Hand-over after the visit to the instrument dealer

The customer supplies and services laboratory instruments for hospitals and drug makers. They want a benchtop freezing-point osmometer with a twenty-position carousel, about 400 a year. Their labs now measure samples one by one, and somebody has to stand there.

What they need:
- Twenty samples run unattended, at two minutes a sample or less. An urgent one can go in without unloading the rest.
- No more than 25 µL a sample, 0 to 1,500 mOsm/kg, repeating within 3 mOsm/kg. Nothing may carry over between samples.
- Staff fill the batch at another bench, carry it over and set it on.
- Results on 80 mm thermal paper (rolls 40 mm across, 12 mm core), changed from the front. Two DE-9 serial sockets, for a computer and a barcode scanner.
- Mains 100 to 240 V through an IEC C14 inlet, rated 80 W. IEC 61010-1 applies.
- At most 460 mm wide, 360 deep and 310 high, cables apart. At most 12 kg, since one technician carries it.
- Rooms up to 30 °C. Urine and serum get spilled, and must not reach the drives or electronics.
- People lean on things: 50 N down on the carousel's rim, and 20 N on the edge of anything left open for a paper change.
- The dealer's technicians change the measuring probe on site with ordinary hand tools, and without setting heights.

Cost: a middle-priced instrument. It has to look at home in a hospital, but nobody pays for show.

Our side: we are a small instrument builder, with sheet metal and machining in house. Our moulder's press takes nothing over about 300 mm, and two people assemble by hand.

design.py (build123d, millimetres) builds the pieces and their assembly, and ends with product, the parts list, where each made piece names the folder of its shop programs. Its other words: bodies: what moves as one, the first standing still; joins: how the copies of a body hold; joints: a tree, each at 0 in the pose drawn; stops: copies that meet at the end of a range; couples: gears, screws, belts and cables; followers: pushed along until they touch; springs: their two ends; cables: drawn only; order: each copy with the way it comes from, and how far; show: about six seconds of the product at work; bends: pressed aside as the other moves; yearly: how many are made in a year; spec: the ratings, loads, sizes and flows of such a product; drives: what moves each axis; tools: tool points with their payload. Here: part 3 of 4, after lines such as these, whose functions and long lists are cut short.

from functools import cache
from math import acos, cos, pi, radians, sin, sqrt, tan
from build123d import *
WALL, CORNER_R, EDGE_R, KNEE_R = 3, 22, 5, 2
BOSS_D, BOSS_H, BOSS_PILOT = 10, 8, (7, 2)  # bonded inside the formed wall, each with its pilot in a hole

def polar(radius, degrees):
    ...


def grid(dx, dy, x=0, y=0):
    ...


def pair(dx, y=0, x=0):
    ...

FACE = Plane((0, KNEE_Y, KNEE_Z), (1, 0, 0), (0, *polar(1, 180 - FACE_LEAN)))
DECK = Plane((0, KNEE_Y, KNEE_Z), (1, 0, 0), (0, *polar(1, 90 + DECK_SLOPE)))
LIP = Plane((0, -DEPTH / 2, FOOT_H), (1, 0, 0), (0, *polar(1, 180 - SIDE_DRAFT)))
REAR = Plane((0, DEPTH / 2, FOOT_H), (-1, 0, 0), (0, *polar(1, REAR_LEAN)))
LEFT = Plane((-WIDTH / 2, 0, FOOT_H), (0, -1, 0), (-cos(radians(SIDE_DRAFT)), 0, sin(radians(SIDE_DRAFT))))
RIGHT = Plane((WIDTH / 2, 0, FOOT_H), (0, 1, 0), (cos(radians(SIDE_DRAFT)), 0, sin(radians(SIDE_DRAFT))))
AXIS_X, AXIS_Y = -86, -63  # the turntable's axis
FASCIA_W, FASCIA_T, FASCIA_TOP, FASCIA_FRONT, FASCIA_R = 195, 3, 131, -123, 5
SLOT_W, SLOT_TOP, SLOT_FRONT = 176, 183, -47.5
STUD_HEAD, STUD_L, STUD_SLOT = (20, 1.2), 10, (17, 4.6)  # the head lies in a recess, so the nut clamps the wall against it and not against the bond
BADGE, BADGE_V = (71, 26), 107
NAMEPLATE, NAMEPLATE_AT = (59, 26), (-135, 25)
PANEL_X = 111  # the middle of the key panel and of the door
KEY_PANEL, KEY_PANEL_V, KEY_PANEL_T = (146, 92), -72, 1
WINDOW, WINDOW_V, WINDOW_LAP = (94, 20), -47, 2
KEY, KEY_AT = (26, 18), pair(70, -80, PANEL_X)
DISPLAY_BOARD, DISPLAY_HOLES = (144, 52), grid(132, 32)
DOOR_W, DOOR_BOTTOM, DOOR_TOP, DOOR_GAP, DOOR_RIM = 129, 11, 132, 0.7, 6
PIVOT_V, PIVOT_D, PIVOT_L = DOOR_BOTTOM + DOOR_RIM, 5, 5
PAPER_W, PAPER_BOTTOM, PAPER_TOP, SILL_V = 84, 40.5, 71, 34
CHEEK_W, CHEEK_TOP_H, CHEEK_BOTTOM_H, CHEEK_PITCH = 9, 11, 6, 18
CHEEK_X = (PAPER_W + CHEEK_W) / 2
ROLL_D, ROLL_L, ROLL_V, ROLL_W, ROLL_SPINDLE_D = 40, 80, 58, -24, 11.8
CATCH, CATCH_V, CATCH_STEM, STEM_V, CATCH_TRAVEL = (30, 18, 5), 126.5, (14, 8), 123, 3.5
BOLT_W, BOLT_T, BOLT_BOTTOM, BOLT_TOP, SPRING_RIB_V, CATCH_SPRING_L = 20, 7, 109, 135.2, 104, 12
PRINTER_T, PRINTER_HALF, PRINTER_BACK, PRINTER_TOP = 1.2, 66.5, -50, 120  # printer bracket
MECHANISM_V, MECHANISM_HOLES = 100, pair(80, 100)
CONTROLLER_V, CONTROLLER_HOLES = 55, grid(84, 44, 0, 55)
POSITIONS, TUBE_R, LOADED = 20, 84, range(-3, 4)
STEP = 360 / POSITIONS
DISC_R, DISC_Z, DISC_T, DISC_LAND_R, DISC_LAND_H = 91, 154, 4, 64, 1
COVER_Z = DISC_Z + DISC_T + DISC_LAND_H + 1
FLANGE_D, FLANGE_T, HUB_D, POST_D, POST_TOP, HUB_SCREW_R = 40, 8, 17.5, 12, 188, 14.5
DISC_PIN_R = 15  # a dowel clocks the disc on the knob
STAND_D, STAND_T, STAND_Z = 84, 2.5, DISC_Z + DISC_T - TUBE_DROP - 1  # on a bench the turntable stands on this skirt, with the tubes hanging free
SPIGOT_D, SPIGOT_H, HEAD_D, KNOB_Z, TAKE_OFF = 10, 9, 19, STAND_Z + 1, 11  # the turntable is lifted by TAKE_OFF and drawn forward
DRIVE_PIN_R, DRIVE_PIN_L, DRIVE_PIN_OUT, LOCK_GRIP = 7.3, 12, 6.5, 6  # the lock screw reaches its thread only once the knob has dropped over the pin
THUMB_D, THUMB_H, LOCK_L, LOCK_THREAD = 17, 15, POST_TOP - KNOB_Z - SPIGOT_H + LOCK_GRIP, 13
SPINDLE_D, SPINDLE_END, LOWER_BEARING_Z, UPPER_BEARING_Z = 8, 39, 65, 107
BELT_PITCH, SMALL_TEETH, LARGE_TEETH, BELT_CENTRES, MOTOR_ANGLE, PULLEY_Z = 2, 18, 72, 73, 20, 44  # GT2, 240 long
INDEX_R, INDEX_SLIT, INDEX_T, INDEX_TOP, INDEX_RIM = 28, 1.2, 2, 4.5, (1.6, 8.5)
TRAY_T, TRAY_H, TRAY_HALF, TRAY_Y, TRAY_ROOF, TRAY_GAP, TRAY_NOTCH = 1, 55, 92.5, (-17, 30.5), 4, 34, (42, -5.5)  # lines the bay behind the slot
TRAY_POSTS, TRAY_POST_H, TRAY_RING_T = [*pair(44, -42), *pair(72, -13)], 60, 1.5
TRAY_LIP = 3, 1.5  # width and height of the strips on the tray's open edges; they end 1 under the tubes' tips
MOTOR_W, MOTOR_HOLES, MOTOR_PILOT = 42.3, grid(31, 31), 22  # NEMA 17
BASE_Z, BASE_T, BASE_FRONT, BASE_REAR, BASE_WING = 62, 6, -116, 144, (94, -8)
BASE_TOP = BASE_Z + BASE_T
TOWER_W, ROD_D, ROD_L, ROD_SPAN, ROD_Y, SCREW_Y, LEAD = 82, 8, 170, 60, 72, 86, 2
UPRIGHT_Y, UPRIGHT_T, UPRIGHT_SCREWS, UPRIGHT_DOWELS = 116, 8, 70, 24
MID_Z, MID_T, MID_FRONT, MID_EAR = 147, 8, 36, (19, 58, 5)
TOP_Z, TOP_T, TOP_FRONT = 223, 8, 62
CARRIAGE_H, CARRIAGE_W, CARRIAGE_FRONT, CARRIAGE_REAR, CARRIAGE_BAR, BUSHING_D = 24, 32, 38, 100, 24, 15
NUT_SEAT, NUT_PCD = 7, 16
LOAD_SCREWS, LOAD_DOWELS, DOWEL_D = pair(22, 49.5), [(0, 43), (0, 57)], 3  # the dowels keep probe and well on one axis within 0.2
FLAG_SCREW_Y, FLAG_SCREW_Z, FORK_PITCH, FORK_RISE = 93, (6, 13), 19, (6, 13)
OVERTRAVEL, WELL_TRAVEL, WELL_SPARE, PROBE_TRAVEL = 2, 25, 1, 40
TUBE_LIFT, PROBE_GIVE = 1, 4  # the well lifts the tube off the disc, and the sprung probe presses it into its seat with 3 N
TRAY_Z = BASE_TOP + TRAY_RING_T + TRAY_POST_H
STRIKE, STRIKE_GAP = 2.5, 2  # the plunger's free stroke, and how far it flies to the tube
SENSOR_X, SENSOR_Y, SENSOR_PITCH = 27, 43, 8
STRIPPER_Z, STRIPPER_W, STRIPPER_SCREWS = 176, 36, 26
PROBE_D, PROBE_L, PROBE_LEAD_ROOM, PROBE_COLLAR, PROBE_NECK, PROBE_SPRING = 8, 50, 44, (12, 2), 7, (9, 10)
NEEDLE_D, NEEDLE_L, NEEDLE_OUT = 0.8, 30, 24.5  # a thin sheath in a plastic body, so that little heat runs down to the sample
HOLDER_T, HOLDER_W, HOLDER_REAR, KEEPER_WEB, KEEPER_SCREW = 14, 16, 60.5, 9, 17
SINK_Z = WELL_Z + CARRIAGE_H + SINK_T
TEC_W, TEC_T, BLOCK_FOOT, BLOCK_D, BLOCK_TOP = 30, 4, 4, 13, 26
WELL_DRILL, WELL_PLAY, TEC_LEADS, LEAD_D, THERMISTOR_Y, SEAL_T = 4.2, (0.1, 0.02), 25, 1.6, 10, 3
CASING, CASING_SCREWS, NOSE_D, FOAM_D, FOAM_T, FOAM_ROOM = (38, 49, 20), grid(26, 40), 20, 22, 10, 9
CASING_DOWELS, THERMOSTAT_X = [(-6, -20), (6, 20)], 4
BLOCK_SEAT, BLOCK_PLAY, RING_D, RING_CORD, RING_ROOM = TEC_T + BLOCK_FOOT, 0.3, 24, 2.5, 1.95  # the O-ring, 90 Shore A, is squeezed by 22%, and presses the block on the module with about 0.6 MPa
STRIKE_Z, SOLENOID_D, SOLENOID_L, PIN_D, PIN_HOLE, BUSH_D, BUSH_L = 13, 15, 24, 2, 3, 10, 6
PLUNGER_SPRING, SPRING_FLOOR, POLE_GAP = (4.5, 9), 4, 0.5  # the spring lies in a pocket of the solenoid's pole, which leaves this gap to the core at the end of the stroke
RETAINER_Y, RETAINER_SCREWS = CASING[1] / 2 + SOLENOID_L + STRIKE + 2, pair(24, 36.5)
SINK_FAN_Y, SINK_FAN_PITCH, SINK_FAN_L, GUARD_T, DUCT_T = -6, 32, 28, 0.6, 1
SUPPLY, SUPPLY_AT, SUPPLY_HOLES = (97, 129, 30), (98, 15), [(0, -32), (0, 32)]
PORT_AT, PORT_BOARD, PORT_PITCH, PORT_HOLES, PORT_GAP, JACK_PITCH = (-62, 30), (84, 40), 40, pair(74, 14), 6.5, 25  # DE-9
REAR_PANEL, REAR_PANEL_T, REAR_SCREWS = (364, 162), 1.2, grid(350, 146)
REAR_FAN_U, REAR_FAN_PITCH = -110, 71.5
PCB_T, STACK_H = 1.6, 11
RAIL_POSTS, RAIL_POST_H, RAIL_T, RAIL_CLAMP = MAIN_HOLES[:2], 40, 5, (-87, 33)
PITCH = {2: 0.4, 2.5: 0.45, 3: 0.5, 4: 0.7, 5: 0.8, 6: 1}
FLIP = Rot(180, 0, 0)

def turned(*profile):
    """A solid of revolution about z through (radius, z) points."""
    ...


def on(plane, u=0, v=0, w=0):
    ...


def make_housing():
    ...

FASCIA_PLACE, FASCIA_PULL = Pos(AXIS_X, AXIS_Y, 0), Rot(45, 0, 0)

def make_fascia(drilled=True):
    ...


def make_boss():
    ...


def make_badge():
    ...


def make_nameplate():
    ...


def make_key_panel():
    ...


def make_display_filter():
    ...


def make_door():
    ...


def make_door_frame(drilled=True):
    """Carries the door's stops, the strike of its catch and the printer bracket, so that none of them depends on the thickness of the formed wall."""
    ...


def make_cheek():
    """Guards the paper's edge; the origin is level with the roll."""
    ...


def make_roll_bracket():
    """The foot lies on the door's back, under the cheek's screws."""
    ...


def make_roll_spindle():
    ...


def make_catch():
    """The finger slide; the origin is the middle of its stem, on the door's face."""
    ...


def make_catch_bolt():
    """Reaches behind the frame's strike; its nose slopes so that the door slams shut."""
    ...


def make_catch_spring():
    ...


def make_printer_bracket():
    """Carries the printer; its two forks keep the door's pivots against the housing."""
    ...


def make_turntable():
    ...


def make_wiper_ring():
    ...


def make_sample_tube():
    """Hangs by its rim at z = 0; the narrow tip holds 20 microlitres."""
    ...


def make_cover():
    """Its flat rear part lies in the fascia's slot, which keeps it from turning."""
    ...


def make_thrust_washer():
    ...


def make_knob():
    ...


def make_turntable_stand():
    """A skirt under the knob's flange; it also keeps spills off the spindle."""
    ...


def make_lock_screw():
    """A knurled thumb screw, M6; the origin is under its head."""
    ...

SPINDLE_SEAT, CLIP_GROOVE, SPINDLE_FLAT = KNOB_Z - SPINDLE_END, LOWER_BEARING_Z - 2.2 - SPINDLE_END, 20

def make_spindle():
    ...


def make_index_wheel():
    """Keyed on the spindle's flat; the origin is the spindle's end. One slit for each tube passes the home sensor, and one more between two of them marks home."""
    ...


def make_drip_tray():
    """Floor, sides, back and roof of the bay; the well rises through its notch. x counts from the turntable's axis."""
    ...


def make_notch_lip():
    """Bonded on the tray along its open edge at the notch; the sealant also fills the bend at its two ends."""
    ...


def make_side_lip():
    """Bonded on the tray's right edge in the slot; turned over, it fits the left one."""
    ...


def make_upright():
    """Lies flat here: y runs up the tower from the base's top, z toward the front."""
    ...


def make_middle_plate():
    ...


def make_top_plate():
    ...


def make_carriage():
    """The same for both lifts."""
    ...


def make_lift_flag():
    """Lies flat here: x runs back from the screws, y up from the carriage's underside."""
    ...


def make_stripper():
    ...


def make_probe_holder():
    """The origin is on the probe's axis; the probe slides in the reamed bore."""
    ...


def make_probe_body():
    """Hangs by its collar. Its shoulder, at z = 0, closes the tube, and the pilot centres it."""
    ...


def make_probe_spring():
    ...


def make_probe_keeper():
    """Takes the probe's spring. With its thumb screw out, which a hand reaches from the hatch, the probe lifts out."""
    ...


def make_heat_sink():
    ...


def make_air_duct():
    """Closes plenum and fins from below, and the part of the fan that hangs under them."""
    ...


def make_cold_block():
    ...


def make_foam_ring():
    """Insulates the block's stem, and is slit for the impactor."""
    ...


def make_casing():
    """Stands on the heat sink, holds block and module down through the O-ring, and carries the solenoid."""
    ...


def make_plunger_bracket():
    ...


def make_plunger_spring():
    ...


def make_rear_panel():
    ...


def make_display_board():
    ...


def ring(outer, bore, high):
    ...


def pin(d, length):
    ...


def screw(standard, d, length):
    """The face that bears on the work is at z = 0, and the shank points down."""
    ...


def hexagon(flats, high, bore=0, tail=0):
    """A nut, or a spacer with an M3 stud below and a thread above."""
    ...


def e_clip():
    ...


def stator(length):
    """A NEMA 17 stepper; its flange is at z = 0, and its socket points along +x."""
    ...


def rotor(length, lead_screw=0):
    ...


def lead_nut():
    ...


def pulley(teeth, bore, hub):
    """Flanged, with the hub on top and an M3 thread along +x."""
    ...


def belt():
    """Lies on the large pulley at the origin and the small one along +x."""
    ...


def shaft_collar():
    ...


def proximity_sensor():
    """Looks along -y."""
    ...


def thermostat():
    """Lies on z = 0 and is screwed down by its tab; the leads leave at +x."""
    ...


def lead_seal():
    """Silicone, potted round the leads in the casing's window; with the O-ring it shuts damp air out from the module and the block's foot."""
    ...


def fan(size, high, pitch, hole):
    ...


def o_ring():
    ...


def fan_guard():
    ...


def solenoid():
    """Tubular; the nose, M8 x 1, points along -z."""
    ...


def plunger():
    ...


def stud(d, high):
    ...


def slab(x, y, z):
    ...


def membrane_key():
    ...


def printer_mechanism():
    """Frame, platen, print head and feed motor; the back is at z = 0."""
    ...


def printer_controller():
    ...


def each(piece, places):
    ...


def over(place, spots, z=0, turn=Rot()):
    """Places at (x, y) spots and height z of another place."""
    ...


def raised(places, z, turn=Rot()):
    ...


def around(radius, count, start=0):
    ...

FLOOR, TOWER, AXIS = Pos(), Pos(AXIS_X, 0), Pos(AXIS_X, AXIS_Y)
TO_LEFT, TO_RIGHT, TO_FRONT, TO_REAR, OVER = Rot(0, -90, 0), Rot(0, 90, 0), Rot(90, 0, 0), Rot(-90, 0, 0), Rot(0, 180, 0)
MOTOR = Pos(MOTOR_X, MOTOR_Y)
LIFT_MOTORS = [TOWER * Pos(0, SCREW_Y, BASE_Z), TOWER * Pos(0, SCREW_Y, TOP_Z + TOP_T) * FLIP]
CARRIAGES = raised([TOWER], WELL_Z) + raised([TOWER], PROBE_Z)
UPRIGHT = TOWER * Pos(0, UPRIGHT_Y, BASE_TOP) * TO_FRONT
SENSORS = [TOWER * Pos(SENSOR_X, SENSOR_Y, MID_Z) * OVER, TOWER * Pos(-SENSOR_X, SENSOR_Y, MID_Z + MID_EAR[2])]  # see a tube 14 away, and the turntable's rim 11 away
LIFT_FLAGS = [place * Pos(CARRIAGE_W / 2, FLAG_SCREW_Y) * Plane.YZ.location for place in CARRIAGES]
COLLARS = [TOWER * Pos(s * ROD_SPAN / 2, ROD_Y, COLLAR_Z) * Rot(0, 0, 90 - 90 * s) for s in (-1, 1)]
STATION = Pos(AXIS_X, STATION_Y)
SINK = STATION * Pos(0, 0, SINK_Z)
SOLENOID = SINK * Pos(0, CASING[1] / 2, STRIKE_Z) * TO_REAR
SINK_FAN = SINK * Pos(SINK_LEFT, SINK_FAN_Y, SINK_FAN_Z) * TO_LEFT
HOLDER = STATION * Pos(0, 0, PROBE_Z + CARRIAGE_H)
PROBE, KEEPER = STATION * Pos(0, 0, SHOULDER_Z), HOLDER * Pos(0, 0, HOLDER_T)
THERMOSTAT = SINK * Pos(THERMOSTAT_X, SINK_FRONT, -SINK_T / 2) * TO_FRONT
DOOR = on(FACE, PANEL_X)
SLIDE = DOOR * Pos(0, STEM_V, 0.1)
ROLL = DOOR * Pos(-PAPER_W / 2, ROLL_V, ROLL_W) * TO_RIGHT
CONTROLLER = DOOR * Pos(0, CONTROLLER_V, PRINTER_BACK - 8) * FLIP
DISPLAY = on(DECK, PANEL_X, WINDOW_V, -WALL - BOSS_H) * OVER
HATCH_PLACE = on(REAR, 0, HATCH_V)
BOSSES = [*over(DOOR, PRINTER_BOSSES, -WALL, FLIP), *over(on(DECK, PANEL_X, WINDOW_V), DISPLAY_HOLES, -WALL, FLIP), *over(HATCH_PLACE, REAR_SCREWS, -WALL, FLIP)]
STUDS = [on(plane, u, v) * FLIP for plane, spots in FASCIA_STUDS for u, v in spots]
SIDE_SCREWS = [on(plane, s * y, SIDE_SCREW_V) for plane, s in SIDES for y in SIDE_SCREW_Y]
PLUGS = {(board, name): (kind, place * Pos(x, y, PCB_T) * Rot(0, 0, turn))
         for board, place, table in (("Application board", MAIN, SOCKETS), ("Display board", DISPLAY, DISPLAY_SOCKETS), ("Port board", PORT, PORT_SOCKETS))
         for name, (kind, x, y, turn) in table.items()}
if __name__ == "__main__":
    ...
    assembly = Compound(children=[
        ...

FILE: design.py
        AXIS * Pos(0, 0, SPINDLE_END) * make_spindle(),  # Spindle-1
        AXIS * Pos(0, DRIVE_PIN_R, KNOB_Z + DRIVE_PIN_OUT - DRIVE_PIN_L) * pin(2, DRIVE_PIN_L),  # Drive pin-1
        AXIS * Pos(0, 0, LOWER_BEARING_Z - 1.5) * ring(12, 8.1, 1.5),  # Support ring-1
        AXIS * Pos(0, 0, LOWER_BEARING_Z - 2.2) * ring(12, 8.3, 0.7),  # Wave washer-1
        AXIS * Pos(0, 0, LOWER_BEARING_Z - 3.1) * e_clip(),  # Spindle clip-1
        AXIS * Pos(0, 0, PULLEY_Z) * pulley(LARGE_TEETH, SPINDLE_D, 20),  # Large pulley-1
        MOTOR * Pos(0, 0, PULLEY_Z) * pulley(SMALL_TEETH, 5, 15),  # Small pulley-1
        *each(screw("ISO4026", 3, 4), [AXIS * Pos(7.5, 0, PULLEY_Z + 11.5) * TO_RIGHT, MOTOR * Pos(6, 0, PULLEY_Z + 11.5) * TO_RIGHT]),  # Pulley set screw
        AXIS * Pos(0, 0, PULLEY_Z + 1.25) * Rot(0, 0, MOTOR_ANGLE) * belt(),  # Belt-1
        AXIS * Pos(0, 0, SPINDLE_END) * make_index_wheel(),  # Index wheel-1
        AXIS * Pos(0, 0, SPINDLE_END - INDEX_T) * FLIP * screw("ISO7380", 4, 8),  # Index wheel screw-1
        MOTOR * Pos(0, 0, BASE_TOP) * FLIP * stator(40),  # Turntable stator-1
        MOTOR * Pos(0, 0, BASE_TOP) * FLIP * rotor(40),  # Turntable rotor-1
        *each(ring(7, 3.2, 0.5), over(MOTOR, MOTOR_HOLES, BASE_Z, FLIP)),  # Motor washer
        *each(screw("ISO4762", 3, 10), over(MOTOR, MOTOR_HOLES, BASE_Z - 0.5, FLIP)),  # Turntable motor screw

        AXIS * Pos(0, 0, KNOB_Z) * make_knob(),  # Knob-1
        AXIS * Pos(0, DISC_PIN_R, DISC_Z - 6) * pin(DOWEL_D, 10),  # Turntable dowel-1
        AXIS * Pos(0, 0, STAND_Z) * make_turntable_stand(),  # Turntable stand-1
        *each(screw("ISO7045", 3, 8), over(AXIS, around(HUB_SCREW_R, 3, 60), DISC_Z - FLANGE_T - STAND_T, FLIP)),  # Stand screw
        AXIS * Pos(0, 0, DISC_Z) * make_turntable(),  # Turntable-1
        *each(screw("ISO10642", 3, 12), over(AXIS, around(HUB_SCREW_R, 3), COVER_Z - 1)),  # Turntable screw
        AXIS * Pos(0, 0, COVER_Z - 1) * make_thrust_washer(),  # Thrust washer-1
        AXIS * Pos(0, 0, DISC_Z + DISC_T) * make_wiper_ring(),  # Wiper ring-1
        *each(make_sample_tube(), over(AXIS, [polar(TUBE_R, 90 + k * STEP) for k in LOADED], DISC_Z + DISC_T)),  # Sample tube
        AXIS * Pos(0, 0, COVER_Z) * make_cover(),  # Cover-1
        AXIS * Pos(0, 0, POST_TOP) * make_lock_screw(),  # Lock screw-1
        *each(ring(7, 3.2, TRAY_RING_T), over(TOWER, TRAY_POSTS, BASE_TOP)),  # Tray ring
        *each(hexagon(5.5, TRAY_POST_H, 3, 8), over(TOWER, TRAY_POSTS, BASE_TOP + TRAY_RING_T)),  # Tray post
        TOWER * Pos(0, 0, TRAY_Z) * make_drip_tray(),  # Drip tray-1
        TOWER * Pos(0, 0, TRAY_Z + TRAY_T) * make_notch_lip(),  # Notch lip-1
        *each(make_side_lip(), [TOWER * Pos(0, 0, TRAY_Z + TRAY_T), TOWER * Pos(0, 0, TRAY_Z + TRAY_T + TRAY_LIP[1]) * OVER]),  # Side lip
        TOWER * Pos(0, SLOT_FRONT + 0.5, TRAY_Z + TRAY_T - 3) * slab(SLOT_W, 1, 3),  # Tray seal-1
        *each(screw("ISO7380", 3, 6), over(TOWER, TRAY_POSTS, TRAY_Z + TRAY_T)),  # Tray screw

        UPRIGHT * make_upright(),  # Upright-1
        *each(pin(3, 10), over(TOWER, pair(UPRIGHT_DOWELS, UPRIGHT_Y), BASE_TOP - 5)),  # Upright dowel
        *each(screw("ISO4762", 4, 16), over(TOWER, pair(UPRIGHT_SCREWS, UPRIGHT_Y), BASE_Z, FLIP)),  # Upright screw
        *each(pin(ROD_D, ROD_L), over(TOWER, pair(ROD_SPAN, ROD_Y), BASE_Z)),  # Guide rod
        *each(shaft_collar(), COLLARS),  # Stop collar
        *each(screw("ISO4026", 4, 4), [place * Pos(8, 0, 4) * TO_RIGHT for place in COLLARS]),  # Collar set screw
        TOWER * Pos(0, 0, MID_Z) * make_middle_plate(),  # Middle plate-1
        *each(screw("ISO4762", 4, 16), over(UPRIGHT, pair(UPRIGHT_SCREWS, MID_Z + MID_T / 2 - BASE_TOP), -UPRIGHT_T / 2, FLIP)),  # Middle plate screw
        *each(proximity_sensor(), SENSORS),  # Proximity sensor
        *each(screw("ISO4762", 2, 10), [place * Pos(0, s * SENSOR_PITCH / 2, 7) for place in SENSORS for s in (-1, 1)]),  # Proximity sensor screw
        STATION * Pos(0, 0, STRIPPER_Z) * make_stripper(),  # Stripper-1
        *each(screw("ISO7380", 3, 6), over(TOWER, pair(STRIPPER_SCREWS, MID_FRONT - 1), MID_Z + MID_T / 2, TO_FRONT)),  # Stripper screw
        TOWER * Pos(0, 0, TOP_Z) * make_top_plate(),  # Top plate-1
        *each(screw("ISO4762", 4, 16), over(TOWER, pair(UPRIGHT_SCREWS, UPRIGHT_Y), TOP_Z + TOP_T)),  # Top plate screw
        *each(screw("ISO4026", 3, 6), [TOWER * Pos(s * (ROD_SPAN / 2 + 10), ROD_Y, TOP_Z + TOP_T / 2) * Rot(0, 90 * s, 0) for s in (-1, 1)]),  # Rod set screw
        *each(stator(28), LIFT_MOTORS),  # Lift stator
        *each(rotor(28, 70), LIFT_MOTORS),  # Lift rotor
        *each(screw("ISO10642", 3, 10), over(LIFT_MOTORS[0], MOTOR_HOLES, BASE_T)),  # Well motor screw
        *each(screw("ISO10642", 3, 12), over(LIFT_MOTORS[1], MOTOR_HOLES, TOP_T)),  # Probe motor screw
        *each(make_carriage(), CARRIAGES),  # Carriage
        *each(pin(DOWEL_D, 10), [spot for place in CARRIAGES for spot in over(place, LOAD_DOWELS, CARRIAGE_H - 5)]),  # Carriage dowel
        *each(ring(BUSHING_D, ROD_D + 0.04, CARRIAGE_H), [spot for place in CARRIAGES for spot in over(place, pair(ROD_SPAN, ROD_Y))]),  # Ball bushing
        *each(lead_nut(), [place * Pos(0, SCREW_Y, CARRIAGE_H - NUT_SEAT) for place in CARRIAGES]),  # Lead nut
        *each(screw("ISO4762", 3, 10), [place * Pos(0, SCREW_Y + s * NUT_PCD / 2, CARRIAGE_H - NUT_SEAT + 3.5) for place in CARRIAGES for s in (-1, 1)]),  # Lead nut screw
        *each(make_lift_flag(), LIFT_FLAGS),  # Lift flag
        *each(screw("ISO7380", 3, 6), [place * Pos(0, z, 1) for place in LIFT_FLAGS for z in FLAG_SCREW_Z]),  # Lift flag screw

        HOLDER * make_probe_holder(),  # Probe holder-1
        *each(screw("ISO4762", 3, 20), over(CARRIAGES[1], LOAD_SCREWS, CARRIAGE_H + HOLDER_T)),  # Holder screw
        PROBE * make_probe_body(),  # Probe body-1
        PROBE * Pos(0, 0, -NEEDLE_OUT) * pin(NEEDLE_D, NEEDLE_L),  # Sample thermistor-1
        KEEPER * Pos(0, 0, PROBE_COLLAR[1]) * make_probe_spring(),  # Probe spring-1
        KEEPER * make_probe_keeper(),  # Probe keeper-1
        KEEPER * Pos(0, KEEPER_SCREW, 1) * turned((0, -8), (1.5, -8), (1.5, 0), (6, 0), (6, 2.5), (0, 2.5)),  # Keeper screw-1

        SINK * make_heat_sink(),  # Heat sink-1
        *each(screw("ISO4762", 3, 12), over(TOWER, LOAD_SCREWS, SINK_Z)),  # Heat sink screw
        *each(pin(DOWEL_D, 8), over(SINK, CASING_DOWELS, -4)),  # Casing dowel
        THERMOSTAT * thermostat(),  # Thermostat-1
        THERMOSTAT * Pos(0, 0, 1) * screw("ISO7380", 3, 6),  # Thermostat screw-1
        SINK * slab(TEC_W, TEC_W, TEC_T),  # Thermoelectric module-1
        SINK * Pos(0, 0, TEC_T) * make_cold_block(),  # Cold block-1
        SINK * Pos(TEC_W / 2 - 10, THERMISTOR_Y, TEC_T + BLOCK_FOOT / 2) * TO_RIGHT * pin(2, 15),  # Block thermistor-1
        SINK * Pos(CASING[0] / 2 - SEAL_T, 0) * Plane.YZ.location * lead_seal(),  # Lead seal-1
        SINK * Pos(0, 0, BLOCK_SEAT) * make_foam_ring(),  # Foam ring-1
        SINK * Pos(0, 0, BLOCK_SEAT + RING_ROOM / 2) * o_ring(),  # O-ring-1
        SINK * make_casing(),  # Casing-1
        *each(screw("ISO4762", 3, 20), over(SINK, CASING_SCREWS, CASING[2] - 5)),  # Casing screw
        SOLENOID * FLIP * ring(BUSH_D, 8, BUSH_L),  # Solenoid insert-1
        SOLENOID * solenoid(),  # Solenoid-1
        SOLENOID * plunger(),  # Plunger-1
        SOLENOID * Pos(0, 0, SPRING_FLOOR) * make_plunger_spring(),  # Plunger spring-1
        SINK * make_plunger_bracket(),  # Plunger bracket-1
        *each(screw("ISO4762", 3, 6), over(SINK, RETAINER_SCREWS, 1.5)),  # Plunger bracket screw
        SINK_FAN * fan(40, SINK_FAN_L, SINK_FAN_PITCH, 3.4),  # Heat sink fan-1
        SINK_FAN * Pos(0, 0, SINK_FAN_L) * fan_guard(),  # Fan guard-1
        *each(screw("ISO4762", 3, 35), over(SINK_FAN, grid(SINK_FAN_PITCH, SINK_FAN_PITCH), SINK_FAN_L + GUARD_T)),  # Heat sink fan screw
        SINK * Pos(0, SINK_FAN_Y) * make_air_duct(),  # Air duct-1
        *each(hexagon(5.5, 4, 3), over(SINK_FAN, grid(SINK_FAN_PITCH, SINK_FAN_PITCH)[::2], -DUCT_T, FLIP)),  # Duct nut

        Location() * make_housing(),  # Housing-1
        *each(screw("ISO7045", 4, 8), SIDE_SCREWS),  # Housing screw
        *each(make_boss(), BOSSES[4:]),  # Boss
        *each(turned((1.5, 0), (1.5, -6), (2, -6), (2, 0)), raised(BOSSES, BOSS_H)),  # Insert
        FASCIA_PLACE * make_fascia(),  # Fascia-1

        *each(turned((0, 0), (STUD_HEAD[0] / 2, 0), (STUD_HEAD[0] / 2, STUD_HEAD[1]), (2, STUD_HEAD[1]), (2, STUD_HEAD[1] + STUD_L), (0, STUD_HEAD[1] + STUD_L)), STUDS),  # Fascia stud
        *each(ring(12, 4.3, 1.6), raised(STUDS, WALL)),  # Fascia washer
        *each(hexagon(7, 5, 4), raised(STUDS, WALL + 1.6)),  # Fascia nut
        on(FACE, AXIS_X, BADGE_V, FASCIA_T) * make_badge(),  # Badge-1
        on(LIP, *NAMEPLATE_AT) * make_nameplate(),  # Nameplate-1
        on(DECK, PANEL_X, KEY_PANEL_V) * make_key_panel(),  # Key panel-1
        on(DECK, PANEL_X, WINDOW_V) * make_display_filter(),  # Display filter-1
        *each(membrane_key(), over(DECK.location, KEY_AT)),  # Key
        DISPLAY * make_display_board(),  # Display board-1
        DISPLAY * FLIP * slab(112, 26, 7.5),  # Display tube-1
        *each(screw("ISO7045", 3, 6), over(DISPLAY, DISPLAY_HOLES, PCB_T)),  # Display board screw
        HATCH_PLACE * make_rear_panel(),  # Rear panel-1
        *each(screw("ISO7045", 3, 12), over(HATCH_PLACE, REAR_SCREWS, REAR_PANEL_T)),  # Rear panel screw
        *each(stud(4, 35), over(HATCH_PLACE, grid(REAR_FAN_PITCH, REAR_FAN_PITCH, REAR_FAN_U), REAR_PANEL_T, FLIP)),  # Fan stud
        HATCH_PLACE * Pos(REAR_FAN_U, 0) * FLIP * fan(80, 25, REAR_FAN_PITCH, 4.4),  # Rear fan-1
        *each(hexagon(7, 5, 4), over(HATCH_PLACE, grid(REAR_FAN_PITCH, REAR_FAN_PITCH, REAR_FAN_U), -25, FLIP)),  # Fan nut

        DOOR * make_door(),  # Printer door-1
        DOOR * make_door_frame(),  # Door frame-1
        *each(make_cheek(), over(DOOR, pair(2 * CHEEK_X, ROLL_V))),  # Paper cheek
        *each(make_roll_bracket(), [DOOR * Pos(s * CHEEK_X, ROLL_V, -WALL) * Rot(0, 0, 90 - 90 * s) for s in (-1, 1)]),  # Roll bracket
        *each(screw("ISO4762", 2.5, 8), over(DOOR, grid(2 * CHEEK_X, CHEEK_PITCH, 0, ROLL_V), -WALL - 1, FLIP)),  # Cheek screw
        ROLL * make_roll_spindle(),  # Roll spindle-1
        ROLL * Pos(0, 0, PAPER_W + 11.5) * FLIP * turned((2.5, 0), (5, 0), (5, 6.5), (10, 6.5), (10, 11.5), (2.5, 11.5)),  # Roll nut-1
        ROLL * Pos(0, 0, (PAPER_W - ROLL_L) / 2) * ring(ROLL_D, 12, ROLL_L),  # Paper roll-1
        SLIDE * make_catch(),  # Catch-1
        SLIDE * Pos(0, 0, -WALL - 0.25) * make_catch_bolt(),  # Catch bolt-1
        *each(screw("TAPPING", 2.2, 9.5), over(SLIDE, pair(7), -WALL - 4.25, FLIP)),  # Catch screw
        SLIDE * Pos(0, SPRING_RIB_V - STEM_V, -WALL - 0.25 - BOLT_T / 2) * TO_REAR * make_catch_spring(),  # Catch spring-1
        DOOR * make_printer_bracket(),  # Printer bracket-1
        *each(screw("ISO4762", 3, 6), raised(BOSSES[:4], BOSS_H + PRINTER_T)),  # Printer bracket screw
        DOOR * Pos(0, MECHANISM_V, PRINTER_BACK) * printer_mechanism(),  # Printer mechanism-1
        *each(screw("ISO7045", 3, 6), over(DOOR, MECHANISM_HOLES, PRINTER_BACK - PRINTER_T, FLIP)),  # Printer screw
        *each(ring(4.2, 3, 8), over(DOOR, CONTROLLER_HOLES, PRINTER_BACK, FLIP)),  # Printer standoff
        CONTROLLER * printer_controller(),  # Printer controller-1
        *each(screw("ISO7045", 3, 6), over(DOOR, CONTROLLER_HOLES, PRINTER_BACK - 8 - PCB_T, FLIP)),  # Printer controller screw
    ])


# ================================================================ product
def n(name, *numbers):
    """The names of copies: n("Pin", 2, 4) is Pin-2 to Pin-4, and n("Pin", 4) begins at Pin-1."""
    first, last = (1, 1, *numbers)[-2:]
    return [f"{name}-{k}" for k in range(first, last + 1)]


def made(name, material, finish, **more):
    return {name: {"folder": name.lower().replace(" ", "_"), "material": material, "finish": finish, **more}}


def bought(what, *names, **more):
    return {name: {"bought": what, **more} for name in names}


def thread(male, d, pitch, start, end, spots=((0, 0),)):
    return [{"male": male, "d": d, "pitch": pitch, "from": [x, y, start], "to": [x, y, end]} for x, y in spots]


def side_thread(d, start, end, z):
    return [{"male": False, "d": d, "pitch": PITCH[d], "from": [start, 0, z], "to": [end, 0, z]}]


def joined(copies, other, how):
    return [[copy, other, how] for copy in copies]


def way(place, sign=1):
    """The direction of a place's z axis."""
    return [round(sign * c, 5) for c in Plane(place).z_dir]


def spot(place, x=0, y=0, z=0):
    return [round(c, 2) for c in (place * Pos(x, y, z)).position]


def put(copies, side=(0, 0, 1), travel=40):
    return {"put": copies, "from": list(side), "travel": travel}


def group(name, first, *steps):
    return {"group": name, "steps": [{"put": first}, *steps]}


def plugs_on(board):
    kinds = [kind for kind, _ in PLUGS.values()]
    return [f"Plug {kind}-{kinds[:k + 1].count(kind)}" for k, (kind, key) in enumerate(zip(kinds, PLUGS)) if key[0] == board]


ALUMINIUM, STEEL, STAINLESS, TURNING_STEEL = "aluminium 6061-T6", "galvanised steel DX51D", "stainless steel 304", "stainless steel 303"
CREAM, PLAIN, BLACK, ZINC = "#f1e2b4", "aluminium", "#141416 anodised", "zinc steel"
PIECES = {
    **made("Housing", "ABS", CREAM + " paint"), **made("Boss", "ABS", CREAM + " plastic"), **made("Fascia", "ABS", "#12303f plastic"),
    **made("Badge", "aluminium 5052-H32", PLAIN), **made("Nameplate", "aluminium 5052-H32", PLAIN),
    **made("Key panel", "PET", "#575c69 plastic"), **made("Display filter", "acrylic", "#0c4a1c plastic"),
    **made("Printer door", "ABS", CREAM + " plastic"), **made("Door frame", "ABS", CREAM + " plastic"),
    **made("Catch", "ABS", CREAM + " plastic"), **made("Catch bolt", "acetal (POM)", "white plastic"),
    **made("Catch spring", STAINLESS, "stainless steel"), **made("Paper cheek", ALUMINIUM, "#8d8160 anodised aluminium"), **made("Roll bracket", STAINLESS, "stainless steel"),
    **made("Roll spindle", ALUMINIUM, PLAIN, threads=thread(True, 5, 0.8, PAPER_W + 1.4, PAPER_W + 7)), **made("Printer bracket", STEEL, ZINC),
    **made("Chassis", STEEL, ZINC), **made("Shelf", STEEL, ZINC), **made("Rear panel", STEEL, "#2b2b2e paint"), **made("Module bracket", STEEL, ZINC),
    **made("Module base", ALUMINIUM, BLACK), **made("Upright", ALUMINIUM, BLACK), **made("Middle plate", ALUMINIUM, BLACK), **made("Top plate", ALUMINIUM, BLACK),
    **made("Carriage", ALUMINIUM, BLACK), **made("Lift flag", STAINLESS, "stainless steel"), **made("Stripper", STAINLESS, "stainless steel"),
    **made("Probe holder", ALUMINIUM, BLACK), **made("Probe body", "PVC", "grey plastic"),
    **made("Probe spring", STAINLESS, "stainless steel"), **made("Probe keeper", STAINLESS, "stainless steel"),
    **made("Heat sink", "aluminium 6063-T6", PLAIN), **made("Cold block", ALUMINIUM, PLAIN), **made("Air duct", "aluminium 5052-H32", PLAIN),
    **made("Belt guard", "aluminium 5052-H32", PLAIN), **made("Drip tray", "aluminium 5052-H32", BLACK),
    **made("Notch lip", "aluminium 5052-H32", BLACK), **made("Side lip", "aluminium 5052-H32", BLACK),
    **made("Cable clamp", "acetal (POM)", "black plastic"), **made("Cable rail", "aluminium 5052-H32", PLAIN), **made("Foam ring", "foam", "dark grey foam"),
    **made("Casing", "acetal (POM)", "black plastic"), **made("Plunger bracket", STAINLESS, "stainless steel"), **made("Plunger spring", STAINLESS, "stainless steel"),
    **made("Spindle housing", ALUMINIUM, PLAIN), **made("Bearing spacer", ALUMINIUM, PLAIN), **made("Index wheel", "acetal (POM)", "black plastic"),
    **made("Spindle", TURNING_STEEL, "stainless steel", threads=thread(False, 6, 1, SPINDLE_SEAT + SPIGOT_H, SPINDLE_SEAT + SPIGOT_H - 12)),
    **made("Lock screw", TURNING_STEEL, "stainless steel", threads=thread(True, 6, 1, -LOCK_L, LOCK_THREAD - LOCK_L)),
    **made("Knob", TURNING_STEEL, "stainless steel"), **made("Turntable", ALUMINIUM, BLACK), **made("Turntable stand", "ABS", "#141416 plastic"),
    **made("Thrust washer", "acetal (POM)", "black plastic"),
    **made("Cover", "acrylic", "#2a1a0c smoked clear acrylic"), **made("Wiper ring", "card", "white paper", flexible=True), **made("Sample tube", "PP", "clear"),
    **{name: value for board in ("Application", "Processor", "Display", "Port") for name, value in made(board + " board", "FR4", "green plastic").items()},

    **bought("ISO4762 M2x10", "Proximity sensor screw"), **bought("ISO4762 M2.5x8", "Cheek screw"), **bought("ISO4762 M3x6", "Plunger bracket screw", "Printer bracket screw"),
    **bought("ISO4762 M3x10", "Turntable motor screw", "Lead nut screw"), **bought("ISO4762 M3x12", "Heat sink screw"),
    **bought("ISO4762 M3x20", "Casing screw", "Holder screw"), **bought("ISO4762 M3x35", "Heat sink fan screw"), **bought("ISO4762 M4x6", "Shelf screw"), **bought("ISO4762 M4x8", "Bracket screw"),
    **bought("ISO4762 M4x10", "Spindle housing screw"), **bought("ISO4762 M4x12", "Base screw"), **bought("ISO4762 M4x16", "Upright screw", "Middle plate screw", "Top plate screw"),
    **bought("ISO7045 M3x5", "Supply screw"), **bought("ISO7045 M3x8", "Home sensor screw", "Stand screw"), **bought("ISO7045 M3x10", "Rail screw"), **bought("ISO7045 M3x12", "Rear panel screw"),
    **bought("ISO7045 M3x6", "Port board screw", "Application board screw", "Processor board screw", "Display board screw", "Inlet screw",
             "Printer screw", "Printer controller screw"),
    **bought("ISO7045 M4x10", "Foot screw"), **bought("ISO7045 M4x8", "Housing screw", finish=CREAM + " paint"),
    **bought("ISO7380 M3x6", "Stripper screw", "Lift flag screw", "Tray screw", "Thermostat screw"), **bought("ISO7380 M3x10", "Clamp screw"), **bought("ISO7380 M4x8", "Index wheel screw"), **bought("TAPPING 2.2x9.5", "Catch screw"),
    **bought("ISO10642 M3x10", "Well motor screw"), **bought("ISO10642 M3x12", "Probe motor screw", "Turntable screw"),
    **bought("ISO4026 M3x4", "Spacer set screw", "Pulley set screw"), **bought("ISO4026 M3x6", "Rod set screw"), **bought("ISO4026 M4x4", "Collar set screw"),
    **bought("ISO2338 2x12", "Drive pin"), **bought("ISO2338 3x10", "Upright dowel", "Carriage dowel", "Turntable dowel"), **bought("ISO2338 3x8", "Casing dowel"), **bought("ISO4032 M4", "Earth nut"),
    **bought("ISO10511 M3", "Duct nut"), **bought("ISO10511 M4", "Fan nut", "Fascia nut"), **bought("ORING 24x2.5", "O-ring"),
    **bought("ISO7089 M3", "Motor washer"), **bought("ISO7089 M4", "Bracket washer", "Base washer"), **bought("DIN466 M5", "Roll nut"),
    **bought("wave spring for bearing preload 8.3 x 12, free 1.6, 30 N at 0.7", "Wave washer", material="spring steel", finish="steel", grams=0.1),
    **bought("DIN6799 7", "Spindle clip"), **bought("BEARING 608", "Bearing outer ring", "Bearing inner ring"),
    **bought("CLINCH M3", "Inlet nut", "Home sensor nut"), **bought("CLINCH M4", "Foot nut", "Floor nut", "Side nut", "Bracket nut"), **bought("INSERT M3x6", "Insert"),
    **bought("STANDOFF M3x8", "Port standoff", "Shelf standoff", "Printer standoff"), **bought("STUD M4x12", "Earth stud"), **bought("STUD M4x35", "Fan stud"),
    **bought("heavy washer DIN 7349 4.3 x 12 x 1.6", "Fascia washer", material="steel", finish=ZINC, grams=1.2),
    **bought("toothed lock washer DIN 6798 A 4.3", "Earth washer", material="steel", finish=ZINC, grams=0.2),
    **bought("support ring DIN 988 8 x 12 x 1.5", "Support ring", material="steel", finish="steel", grams=0.7),
    **bought("bonding stud M4 x 10, head 20", "Fascia stud", material="steel", finish=ZINC, grams=3.8, threads=thread(True, 4, 0.7, STUD_HEAD[1], STUD_HEAD[1] + STUD_L)),
    **bought("knurled thumb screw DIN 653 M3 x 8", "Keeper screw", material="stainless steel", finish="stainless steel", grams=2.6, threads=thread(True, 3, 0.5, 0, -8)),
    **bought("spacer ring 3.2 x 7 x 1.5", "Tray ring", material="brass", finish="brass", grams=0.4),
    **bought("hexagon spacer M3 x 60, male and female", "Tray post", material="brass", finish="brass", grams=13,
             threads=thread(True, 3, 0.5, 0, -8) + thread(False, 3, 0.5, TRAY_POST_H, TRAY_POST_H - 9.5)),
    **bought("hexagon spacer M3 x 11, male and female", "Board spacer", material="brass", finish="brass", grams=2.3,
             threads=thread(True, 3, 0.5, 0, -6) + thread(False, 3, 0.5, STACK_H, 1.5)),
    **bought("hexagon spacer M3 x 40, male and female", "Rail post", material="brass", finish="brass", grams=8.5,
             threads=thread(True, 3, 0.5, 0, -6) + thread(False, 3, 0.5, RAIL_POST_H, RAIL_POST_H - 9.5)),
    **bought("knurled heat-set insert M8 x 1, 10 x 6", "Solenoid insert", material="brass", finish="brass", grams=1.4, threads=thread(False, 8, 1, 0, BUSH_L)),
    **bought("D-sub jack screw M3 x 6", "Jack screw", material="brass", finish="nickel", grams=1, threads=thread(True, 3, 0.5, 0, -6)),
    **bought("screw-on rubber foot 23 x 27", "Foot", material="rubber", finish="black rubber", grams=10),
    **bought("hardened and ground shaft 8 h6 x 170", "Guide rod", material="hardened steel", finish="steel", grams=67),
    **bought("linear ball bushing LM8UU 8 x 15 x 24", "Ball bushing", material="steel", finish="steel", grams=14),
    **bought("shaft collar DIN 705 A 8", "Stop collar", material="steel", finish="blackened steel", grams=9, threads=side_thread(4, 4, 8, 4)),
    **bought("flanged nut Tr8x2, acetal", "Lead nut", material="acetal (POM)", finish="black plastic", grams=3, threads=thread(False, 8, LEAD, -10, 5)),
    **bought("NEMA 17 stepper motor for a 12 V chopper, 1 A 4 ohm 0.3 N m, 40 long", "Turntable stator", material="steel", finish="blackened steel", grams=270, threads=thread(False, 3, 0.5, 0, -5.5, MOTOR_HOLES)),
    **bought("NEMA 17 stepper motor for a 12 V chopper, 1 A 4 ohm 0.3 N m, 40 long", "Turntable rotor", material="steel", finish="steel", grams=10),
    **bought("NEMA 17 stepper motor for a 12 V chopper, 0.7 A 4 ohm 0.13 N m, with lead screw Tr8x2 x 70", "Lift stator", material="steel", finish="blackened steel", grams=160,
             threads=thread(False, 3, 0.5, 0, -5.5, MOTOR_HOLES)),
    **bought("NEMA 17 stepper motor for a 12 V chopper, 0.7 A 4 ohm 0.13 N m, with lead screw Tr8x2 x 70", "Lift rotor", material="stainless steel", finish="stainless steel", grams=30,
             threads=thread(True, 8, LEAD, 3, 70)),
    **bought("timing pulley GT2 72 teeth, bore 8", "Large pulley", material="aluminium", finish=PLAIN, grams=41, threads=side_thread(3, 4, 10, 11.5)),
    **bought("timing pulley GT2 18 teeth, bore 5", "Small pulley", material="aluminium", finish=PLAIN, grams=5, threads=side_thread(3, 2.5, 7.5, 11.5)),
    **bought("timing belt GT2 240 x 6", "Belt", material="rubber", finish="black rubber", grams=2),
    **bought("slotted optical switch 5 V 20 mA, gap 3.2", "Home sensor", material="PC", finish="black plastic", grams=2),
    **bought("reflective proximity sensor 12 V 15 mA, range 25", "Proximity sensor", material="PBT", finish="dark grey plastic", grams=4),
    **bought("sealed thermoelectric module 30 x 30 x 4, 127 couples, 12 V 3 A 36 W, high-performance grade, dTmax 72 K at 300 K", "Thermoelectric module", material="ceramic", finish="white ceramic", grams=14),
    **bought("NTC thermistor 2 kohm in a steel tube 0.8 x 30, wall 0.075", "Sample thermistor", material="stainless steel", finish="stainless steel", grams=0.06),
    **bought("NTC thermistor 2 kohm in a sleeve 2 x 15", "Block thermistor", material="stainless steel", finish="stainless steel", grams=0.2),
    **bought("silicone potting resin, neutral cure, 0.8 ml", "Lead seal", material="silicone", finish="white silicone", grams=0.9),
    **bought("silicone sealant, neutral cure, 0.5 ml", "Tray seal", material="silicone", finish="black silicone", grams=0.6),
    **bought("bimetal thermostat with screw tab, opens at 70 C, 5 A", "Thermostat", material="PBT", finish="white plastic", grams=2),
    **bought("tubular push solenoid 15 x 24, 12 V 1 A 3 N", "Solenoid", material="steel", finish="nickel", grams=24, threads=thread(True, 8, 1, 0, -BUSH_L)),
    **bought("tubular push solenoid 15 x 24, 12 V 1 A 3 N", "Plunger", material="stainless steel", finish="stainless steel", grams=5),
    **bought("fan 40 x 40 x 28, 12 V 4 W, 25 m3/h", "Heat sink fan", material="PBT", finish="black plastic", grams=45),
    **bought("finger guard 40 x 40, pressed steel", "Fan guard", material="steel", finish="nickel", grams=3),
    **bought("fan 80 x 80 x 25, 12 V 1.8 W", "Rear fan", material="PBT", finish="black plastic", grams=80),
    **bought("enclosed power supply 100-240 V to 12 V 8.5 A 100 W, efficiency 85% or more", "Power supply", material="aluminium", finish=PLAIN, grams=340, threads=thread(False, 3, 0.5, 0, 5, SUPPLY_HOLES)),
    **bought("IEC C14 mains inlet 250 V with two-pole switch, two 2 A fuses and filter", "Mains inlet", material="PA6", finish="black plastic", grams=75),
    **bought("ring terminal M4 for the earth wire", "Earth lug", material="copper", finish="tin", grams=1),
    **bought("D-sub DE-9 plug, straight", "Serial socket", material="steel", finish="nickel", grams=7, threads=thread(False, 3, 0.5, 0, 1 - PORT_GAP, pair(JACK_PITCH))),
    **bought("board-to-board connector 2 x 32, 11 high", "Long board connector", material="PBT", finish="black plastic", grams=9),
    **bought("board-to-board connector 2 x 8, 11 high", "Short board connector", material="PBT", finish="black plastic", grams=2),
    **{f"Plug XH{k}": {"bought": f"JST XH header with plug, {k} way, 3 A", "material": "PA6", "finish": "white plastic", "grams": 0.3 * k} for k in (2, 3, 4)},
    **bought("JST PH header with plug, 3 way, 2 A", "Plug PH3", material="PA6", finish="white plastic", grams=0.4),
    **bought("JST VH header with plug, 2 way, 10 A", "Plug VH2", material="PA6", finish="white plastic", grams=2),
    **bought("IDC box header with plug, 2 x 5", "Plug IDC10", material="PBT", finish="dark grey plastic", grams=3),
    **bought("membrane key 26 x 18 with metal dome and tail", "Key", material="PET", finish="#7d8290 plastic", grams=1),
    **bought("vacuum fluorescent display 2 x 24 characters, 5 V 1 W", "Display tube", material="glass", finish="#0c2a14 plastic", grams=38),
    **bought("thermal printer mechanism for 80 mm paper, 12 V 18 W", "Printer mechanism", material="steel", finish="dark grey paint", grams=110,
             threads=thread(False, 3, 0.5, 0, 5.8, pair(MECHANISM_HOLES[1][0] * 2))),
    **bought("thermal printer controller, 12 V, serial", "Printer controller", material="FR4", finish="green plastic", grams=35),
    **bought("thermal paper roll 80 x 40, core 12", "Paper roll", material="paper", finish="#f3e9cc paper", grams=85, prop=True),
}


def lift_parts(k):
    return [f"Carriage-{k}", f"Lead nut-{k}", f"Lift flag-{k}", *[copy for name in ("Ball bushing", "Carriage dowel", "Lead nut screw", "Lift flag screw") for copy in n(name, 2 * k - 1, 2 * k)]]


TEST_TUBE = f"Sample tube-{LOADED.index(0) + 1}"
WAITING_TUBES = [copy for copy in n("Sample tube", len(LOADED)) if copy != TEST_TUBE]

# The lock screw unscrews and the turntable lifts off; the paper roll turns on its spindle, and the fans and the platen turn in their units.
BODIES = {
    "frame": [],
    "turntable": ["Spindle-1", "Drive pin-1", *n("Bearing inner ring", 2), "Support ring-1", "Wave washer-1", "Spindle clip-1", "Large pulley-1", "Pulley set screw-1", "Index wheel-1",
                  "Index wheel screw-1", "Knob-1", "Turntable-1", "Turntable dowel-1", *n("Turntable screw", 3), "Turntable stand-1", *n("Stand screw", 3), "Thrust washer-1", "Wiper ring-1",
                  *WAITING_TUBES, "Lock screw-1"],
    "tube": [TEST_TUBE],
    "cover": ["Cover-1"],
    "turntable rotor": ["Turntable rotor-1", "Small pulley-1", "Pulley set screw-2"],
    "well rotor": ["Lift rotor-1"],
    "probe rotor": ["Lift rotor-2"],
    "well": [*lift_parts(1), "Heat sink-1", *n("Heat sink screw", 2), "Thermoelectric module-1", "Cold block-1", "Block thermistor-1", "Foam ring-1", "Casing-1", *n("Casing screw", 4),
             "Solenoid-1", "Plunger spring-1", "Plunger bracket-1", *n("Plunger bracket screw", 2), "Heat sink fan-1", "Fan guard-1", *n("Heat sink fan screw", 4),
             "Air duct-1", *n("Duct nut", 2), "O-ring-1", "Solenoid insert-1", "Cable clamp-1", *n("Clamp screw", 2),
             *n("Casing dowel", 2), "Lead seal-1", "Thermostat-1", "Thermostat screw-1"],
    "impactor": ["Plunger-1"],
    "probe": [*lift_parts(2), "Probe holder-1", *n("Holder screw", 2), "Probe spring-1", "Probe keeper-1", "Keeper screw-1"],
    "probe tip": ["Probe body-1", "Sample thermistor-1"],
    "door": ["Printer door-1", *n("Paper cheek", 2), *n("Roll bracket", 2), *n("Cheek screw", 4), "Roll spindle-1", "Roll nut-1", "Paper roll-1", "Catch spring-1"],
    "catch": ["Catch-1", "Catch bolt-1", *n("Catch screw", 2)],
}

# Set screws, the solenoid and the screws in metal on turning or sliding bodies go in with threadlocker; the nuts of fans and fascia have nylon inserts.
# The module lies in thermal grease on both faces.
JOINS = [
    *joined(n("Foot nut", 4) + n("Floor nut", 8) + n("Side nut", 4) + n("Inlet nut", 2) + n("Port standoff", 2) + ["Earth stud-1"], "Chassis-1", "press"),
    *joined(n("Shelf standoff", 9), "Shelf-1", "press"), *joined(n("Bracket nut", 4) + n("Home sensor nut", 2), "Module bracket-1", "press"),
    *joined(n("Printer standoff", 4), "Printer bracket-1", "press"), *joined(n("Fan stud", 4) + ["Earth stud-2"], "Rear panel-1", "press"),
    *[join for board in ("Application board", "Display board", "Port board") for join in joined(plugs_on(board), board + "-1", "solder")],  # only the header; its plug pulls out
    *joined(["Long board connector-1", "Short board connector-1"], "Application board-1", "solder"),  # the upper half of each is soldered to the processor board
    *joined(n("Serial socket", 2), "Port board-1", "solder"), ["Display tube-1", "Display board-1", "solder"],
    *joined(n("Guide rod", 2) + n("Upright dowel", 2), "Module base-1", "press"), ["Drive pin-1", "Spindle-1", "press"], ["Turntable dowel-1", "Knob-1", "press"],
    *joined(n("Carriage dowel", 2), "Carriage-1", "press"), *joined(n("Carriage dowel", 3, 4), "Carriage-2", "press"), *joined(n("Casing dowel", 2), "Heat sink-1", "press"),
    *joined(n("Bearing outer ring", 2), "Spindle housing-1", "press"),
    *joined(n("Ball bushing", 2), "Carriage-1", "glue"), *joined(n("Ball bushing", 3, 4), "Carriage-2", "glue"),  # bonded while they run on the rods
    ["Sample thermistor-1", "Probe body-1", "glue"], ["Block thermistor-1", "Cold block-1", "glue"], ["Lead seal-1", "Heat sink-1", "glue"],
    *joined(["Notch lip-1", *n("Side lip", 2), "Tray seal-1"], "Drip tray-1", "glue"),
    *joined(n("Boss", 8) + n("Key", 2) + ["Door frame-1", "Key panel-1", "Nameplate-1"], "Housing-1", "glue"),
    *joined(n("Insert", 4), "Door frame-1", "press"), *[[f"Insert-{k + 4}", f"Boss-{k}", "press"] for k in range(1, 9)],
    ["Solenoid insert-1", "Casing-1", "press"],
    *joined(n("Fascia stud", 4) + ["Badge-1"], "Fascia-1", "glue"), ["Display filter-1", "Key panel-1", "glue"],
    *joined(WAITING_TUBES + ["Wiper ring-1", "Thrust washer-1"], "Turntable-1", "rests"),
]

UPWARD, DOOR_SWING = [0, 0, 1], 72
JOINTS = [
    {"name": "turntable", "type": "hinge", "on": "frame", "moves": "turntable", "at": spot(AXIS, z=UPPER_BEARING_Z), "axis": UPWARD},
    {"name": "turntable rotor", "type": "hinge", "on": "frame", "moves": "turntable rotor", "at": spot(MOTOR, z=BASE_TOP), "axis": UPWARD},
    {"name": "cover", "type": "hinge", "on": "frame", "moves": "cover", "at": spot(AXIS, z=COVER_Z), "axis": UPWARD, "range": [-0.55, 0.55], "lifts_off": True},
    {"name": "tube", "type": "slide", "on": "turntable", "moves": "tube", "at": spot(STATION, z=DISC_Z), "axis": UPWARD, "range": [0, TUBE_LIFT + WELL_SPARE], "lifts_off": True},
    {"name": "well lift", "type": "slide", "on": "frame", "moves": "well", "at": spot(CARRIAGES[0], 0, ROD_Y), "axis": UPWARD, "range": [-OVERTRAVEL, WELL_TRAVEL + WELL_SPARE]},
    {"name": "well rotor", "type": "hinge", "on": "frame", "moves": "well rotor", "at": spot(LIFT_MOTORS[0]), "axis": UPWARD},
    {"name": "probe lift", "type": "slide", "on": "frame", "moves": "probe", "at": spot(CARRIAGES[1], 0, ROD_Y), "axis": UPWARD, "range": [-PROBE_TRAVEL - OVERTRAVEL, OVERTRAVEL]},
    {"name": "probe give", "type": "slide", "on": "probe", "moves": "probe tip", "at": spot(HOLDER), "axis": UPWARD, "range": [0, PROBE_GIVE]},
    {"name": "probe rotor", "type": "hinge", "on": "frame", "moves": "probe rotor", "at": spot(LIFT_MOTORS[1]), "axis": UPWARD},
    {"name": "impactor", "type": "slide", "on": "well", "moves": "impactor", "at": spot(SOLENOID), "axis": [0, -1, 0], "range": [0, STRIKE]},
    {"name": "printer door", "type": "hinge", "on": "frame", "moves": "door", "at": spot(DOOR, 0, PIVOT_V, -DOOR_RIM), "axis": [1, 0, 0], "range": [0, DOOR_SWING],
     "after": {"catch": CATCH_TRAVEL}, "holds_by": ["Catch bolt-1", "Door frame-1"]},  # latched when shut; open, it lies on its stays
    {"name": "catch", "type": "slide", "on": "door", "moves": "catch", "at": spot(SLIDE), "axis": way(DOOR * TO_FRONT), "range": [0, CATCH_TRAVEL]},
]

BELOW, BEFORE, BEHIND, FROM_LEFT, FROM_RIGHT = (0, 0, -1), (0, -1, 0), (0, 1, 0), (-1, 0, 0), (1, 0, 0)
FACE_OUT, FACE_IN, DECK_OUT, DECK_IN, REAR_OUT, REAR_IN = (way(plane.location, s) for plane in (FACE, DECK, REAR) for s in (1, -1))


def carriage_steps(k):
    both = (2 * k - 1, 2 * k)
    return [put(n("Carriage dowel", *both)), put(n("Ball bushing", *both)), put([f"Lead nut-{k}"]), put(n("Lead nut screw", *both)), put([f"Lift flag-{k}"], FROM_RIGHT), put(n("Lift flag screw", *both), FROM_RIGHT)]


ORDER = [
    {"put": ["Chassis-1"]},
    put(n("Foot nut", 4)), put(n("Floor nut", 8), BELOW), put(["Earth stud-1"], BELOW),
    put(n("Side nut", 2), way(LEFT.location, -1), 10), put(n("Side nut", 3, 4), way(RIGHT.location, -1), 10), put(n("Inlet nut", 2), REAR_IN, 10), put(n("Port standoff", 2), REAR_OUT),
    put(n("Foot", 4), BELOW), put(n("Foot screw", 4), BELOW),
    group("ports", ["Port board-1"], put(n("Serial socket", 2), REAR_OUT), put(plugs_on("Port board"), REAR_IN)),
    put(["@ports"], REAR_IN, 20), put(n("Jack screw", 4), REAR_OUT), put(n("Port board screw", 2), REAR_IN, 20),
    *[put([f"Earth {part}"]) for part in ("lug-1", "washer-1", "nut-1", "lug-2", "lug-3", "washer-2", "nut-2")],
    put(["Mains inlet-1"], REAR_OUT, 50), put(n("Inlet screw", 2), REAR_OUT),
    put(["Power supply-1"], travel=70), put(n("Supply screw", 2), BELOW),
    group("shelf", ["Shelf-1"], put(n("Shelf standoff", 9), BELOW, 15)), put(["@shelf"], travel=70), put(n("Shelf screw", 4), travel=70),
    group("application board", ["Application board-1"], put(plugs_on("Application board") + ["Long board connector-1", "Short board connector-1"])),
    put(["@application board"]), put(n("Application board screw", 3)), put(n("Board spacer", 4)), put(["Processor board-1"]), put(n("Processor board screw", 4)),
    put(n("Rail post", 2)), put(["Cable rail-1"]), put(n("Rail screw", 2)), put(["Cable clamp-2"]), put(n("Clamp screw", 3, 4)),
    group("bracket", ["Module bracket-1"], put(n("Bracket nut", 4) + n("Home sensor nut", 2), BELOW), put(["Home sensor-1"]), put(n("Home sensor screw", 2))),
    put(["@bracket"], travel=80), put(["Belt guard-1"], travel=60), put(n("Bracket washer", 4)), put(n("Bracket screw", 4)),

    group("spindle", ["Spindle housing-1"], put(["Bearing outer ring-1", "Bearing inner ring-1"], travel=60), put(["Bearing spacer-1"], travel=60),
          put(["Bearing outer ring-2", "Bearing inner ring-2"]), put(["Spacer set screw-1"], FROM_LEFT), put(["Spindle-1"], travel=80), put(["Drive pin-1"]),
          put(["Support ring-1"], BELOW), put(["Wave washer-1"], BELOW), put(["Spindle clip-1"], FROM_LEFT)),
    group("well", ["Carriage-1"], *carriage_steps(1), put(["Heat sink-1"]), put(n("Heat sink screw", 2)), put(n("Casing dowel", 2)), put(["Thermostat-1"], BEFORE), put(["Thermostat screw-1"], BEFORE),
          put(["Thermoelectric module-1"]), put(["Cold block-1"]), put(["Block thermistor-1"], FROM_RIGHT), put(["Foam ring-1"]), put(["O-ring-1"]),
          group("casing", ["Casing-1"], put(["Solenoid insert-1"], BEHIND)), put(["@casing"]), put(n("Casing screw", 4)), {"put": ["Lead seal-1"], "in_place": "poured"},
          put(["Solenoid-1"], BEHIND), put(["Plunger spring-1"], BEHIND), put(["Plunger-1"], BEHIND, 60), put(["Plunger bracket-1"], BEHIND), put(n("Plunger bracket screw", 2)),
          put(["Heat sink fan-1"], FROM_LEFT), put(["Fan guard-1"], FROM_LEFT), put(n("Heat sink fan screw", 4)[1::2], FROM_LEFT, 50), put(["Air duct-1"], BELOW),
          put(n("Heat sink fan screw", 4)[::2], FROM_LEFT, 50), put(n("Duct nut", 2), FROM_RIGHT, 10), put(["Cable clamp-1"]), put(n("Clamp screw", 2))),
    group("middle plate", ["Middle plate-1"], put(["Proximity sensor-1"], BELOW), put(n("Proximity sensor screw", 2), BELOW), put(["Proximity sensor-2"]),
          put(n("Proximity sensor screw", 3, 4)), put(["Stripper-1"], BEFORE), put(n("Stripper screw", 2), BEFORE)),
    group("probe", ["Carriage-2"], *carriage_steps(2), put(["Probe holder-1"]), put(n("Holder screw", 2)),
          group("probe tip", ["Probe body-1"], put(["Sample thermistor-1"], BELOW)), put(["@probe tip"], travel=70), put(["Probe spring-1"]), put(["Probe keeper-1"]), put(["Keeper screw-1"])),
    group("top plate", ["Top plate-1"], put(["Lift stator-2", "Lift rotor-2"], travel=80), put(n("Probe motor screw", 4), BELOW)),
    group("upright", ["Upright-1"], put(n("Home sensor", 2, 3), BEFORE), put(n("Home sensor screw", 3, 6), BEFORE)),
    group("module", ["Module base-1"], put(n("Upright dowel", 2)), put(n("Guide rod", 2)), put(["Lift stator-1", "Lift rotor-1"], BELOW, 80), put(n("Well motor screw", 4)),
          put(["@spindle"]), put(n("Spindle housing screw", 3)),
          put(["Turntable stator-1", "Turntable rotor-1"]), put(n("Motor washer", 4), BELOW), put(n("Turntable motor screw", 4), BELOW),
          put(["Large pulley-1"], BELOW), put(["Small pulley-1"], BELOW), put(["Pulley set screw-2"], FROM_RIGHT, 20), put(["Pulley set screw-1"], FROM_RIGHT, 20),
          {"put": ["Belt-1"], "in_place": "wound"},  # slipped over the flanges, and tensioned in the motor's slots
          put(["Index wheel-1"], BELOW), put(["Index wheel screw-1"], BELOW),
          put(["@well"], travel=170), put(n("Stop collar", 2), travel=120), put(["Collar set screw-1"], FROM_LEFT), put(["Collar set screw-2"], FROM_RIGHT),
          put(["@middle plate"], travel=100), put(["@upright"], BEHIND) | {"path": [[0, 0, 6], [0, 60, 0]]}, put(n("Upright screw", 2), BELOW), put(n("Middle plate screw", 2), BEHIND),
          put(["@probe"], travel=70), put(["@top plate"], travel=80), put(n("Top plate screw", 2)), put(["Rod set screw-1"], FROM_LEFT), put(["Rod set screw-2"], FROM_RIGHT)),
    put(["@module"], travel=100), put(n("Base washer", 4)), put(n("Base screw", 4)),
    put(n("Tray ring", 4)), put(n("Tray post", 4), travel=70), group("tray", ["Drip tray-1"], {"put": ["Notch lip-1"], "path": [[0, 0, 10], [0, -80, 0]]}, put(n("Side lip", 2))), put(["@tray"], travel=140), put(n("Tray screw", 4)),

    group("door", ["Printer door-1"], put(n("Paper cheek", 2), FACE_OUT), put(n("Roll bracket", 2), FACE_IN), put(n("Cheek screw", 4), FACE_IN),
          put(["Paper roll-1"], FACE_IN, 50), put(["Roll spindle-1"], FROM_LEFT, 110), put(["Roll nut-1"], FROM_RIGHT)),
    group("bolt", ["Catch bolt-1"], put(["Catch spring-1"], way(DOOR * TO_FRONT), 15)),
    group("printer", ["Printer bracket-1"], put(n("Printer standoff", 4), FACE_OUT), put(["Printer mechanism-1"], FACE_OUT, 60), put(n("Printer screw", 2), FACE_IN),
          put(["Printer controller-1"], FACE_IN), put(n("Printer controller screw", 4), FACE_IN)),
    group("display", ["Display board-1"], put(["Display tube-1"], DECK_OUT), put(plugs_on("Display board"), DECK_IN)),
    group("door frame", ["Door frame-1"], put(n("Insert", 4), FACE_IN, 15)),
    group("fascia", ["Fascia-1"], put(n("Fascia stud", 2), FACE_IN, 15), put(n("Fascia stud", 3, 4), DECK_IN, 15)),
    group("housing", ["Housing-1"], put(n("Boss", 4), DECK_IN, 15), put(n("Boss", 5, 8), REAR_IN, 15), put(n("Insert", 5, 8), DECK_IN, 15), put(n("Insert", 9, 12), REAR_IN, 15),
          put(["@fascia"], way(FASCIA_PULL), 60),
          put(n("Fascia washer", 2), FACE_IN, 15), put(n("Fascia washer", 3, 4), DECK_IN, 15), put(n("Fascia nut", 2), FACE_IN, 15), put(n("Fascia nut", 3, 4), DECK_IN, 15),
          put(["Badge-1"], FACE_OUT), put(["Nameplate-1"], way(LIP.location)), put(["Key panel-1"], DECK_OUT), put(["Display filter-1"], DECK_IN, 15), put(n("Key", 2), DECK_OUT),
          put(["@display"], DECK_IN, 30), put(n("Display board screw", 4), DECK_IN, 15),
          put(["@door"], FACE_IN, 30), put(["@door frame"], FACE_IN, 45), put(["Catch-1"], FACE_OUT), put(["@bolt"], FACE_IN, 15), put(n("Catch screw", 2), FACE_IN, 15),
          put(["@printer"], FACE_IN, 45), put(n("Printer bracket screw", 4), FACE_IN, 15)),
    put(["@housing"], travel=260), put(n("Housing screw", 2), way(LEFT.location)), put(n("Housing screw", 3, 4), way(RIGHT.location)),
    {"put": ["Tray seal-1"], "in_place": "poured"},  # through the slot, between tray and fascia
    group("rear panel", ["Rear panel-1"], put(n("Fan stud", 4) + ["Earth stud-2"], REAR_OUT), put(["Rear fan-1"], REAR_IN), put(n("Fan nut", 4), REAR_IN),
          *[put([f"Earth {part}"], REAR_IN) for part in ("lug-4", "washer-3", "nut-3")]),
    put(["@rear panel"], REAR_OUT, 60), put(n("Rear panel screw", 4), REAR_OUT),

    group("turntable", ["Knob-1"], put(["Turntable dowel-1"]), put(["Turntable-1"]), put(n("Turntable screw", 3)), put(["Turntable stand-1"], BELOW), put(n("Stand screw", 3), BELOW),
          put(["Thrust washer-1"]), put(n("Sample tube", len(LOADED))), put(["Wiper ring-1"]), put(["Cover-1"])),
    {"put": ["@turntable"], "path": [[0, 0, TAKE_OFF], [0, -60, 0], [0, 0, 140]]}, put(["Lock screw-1"], travel=60),
]
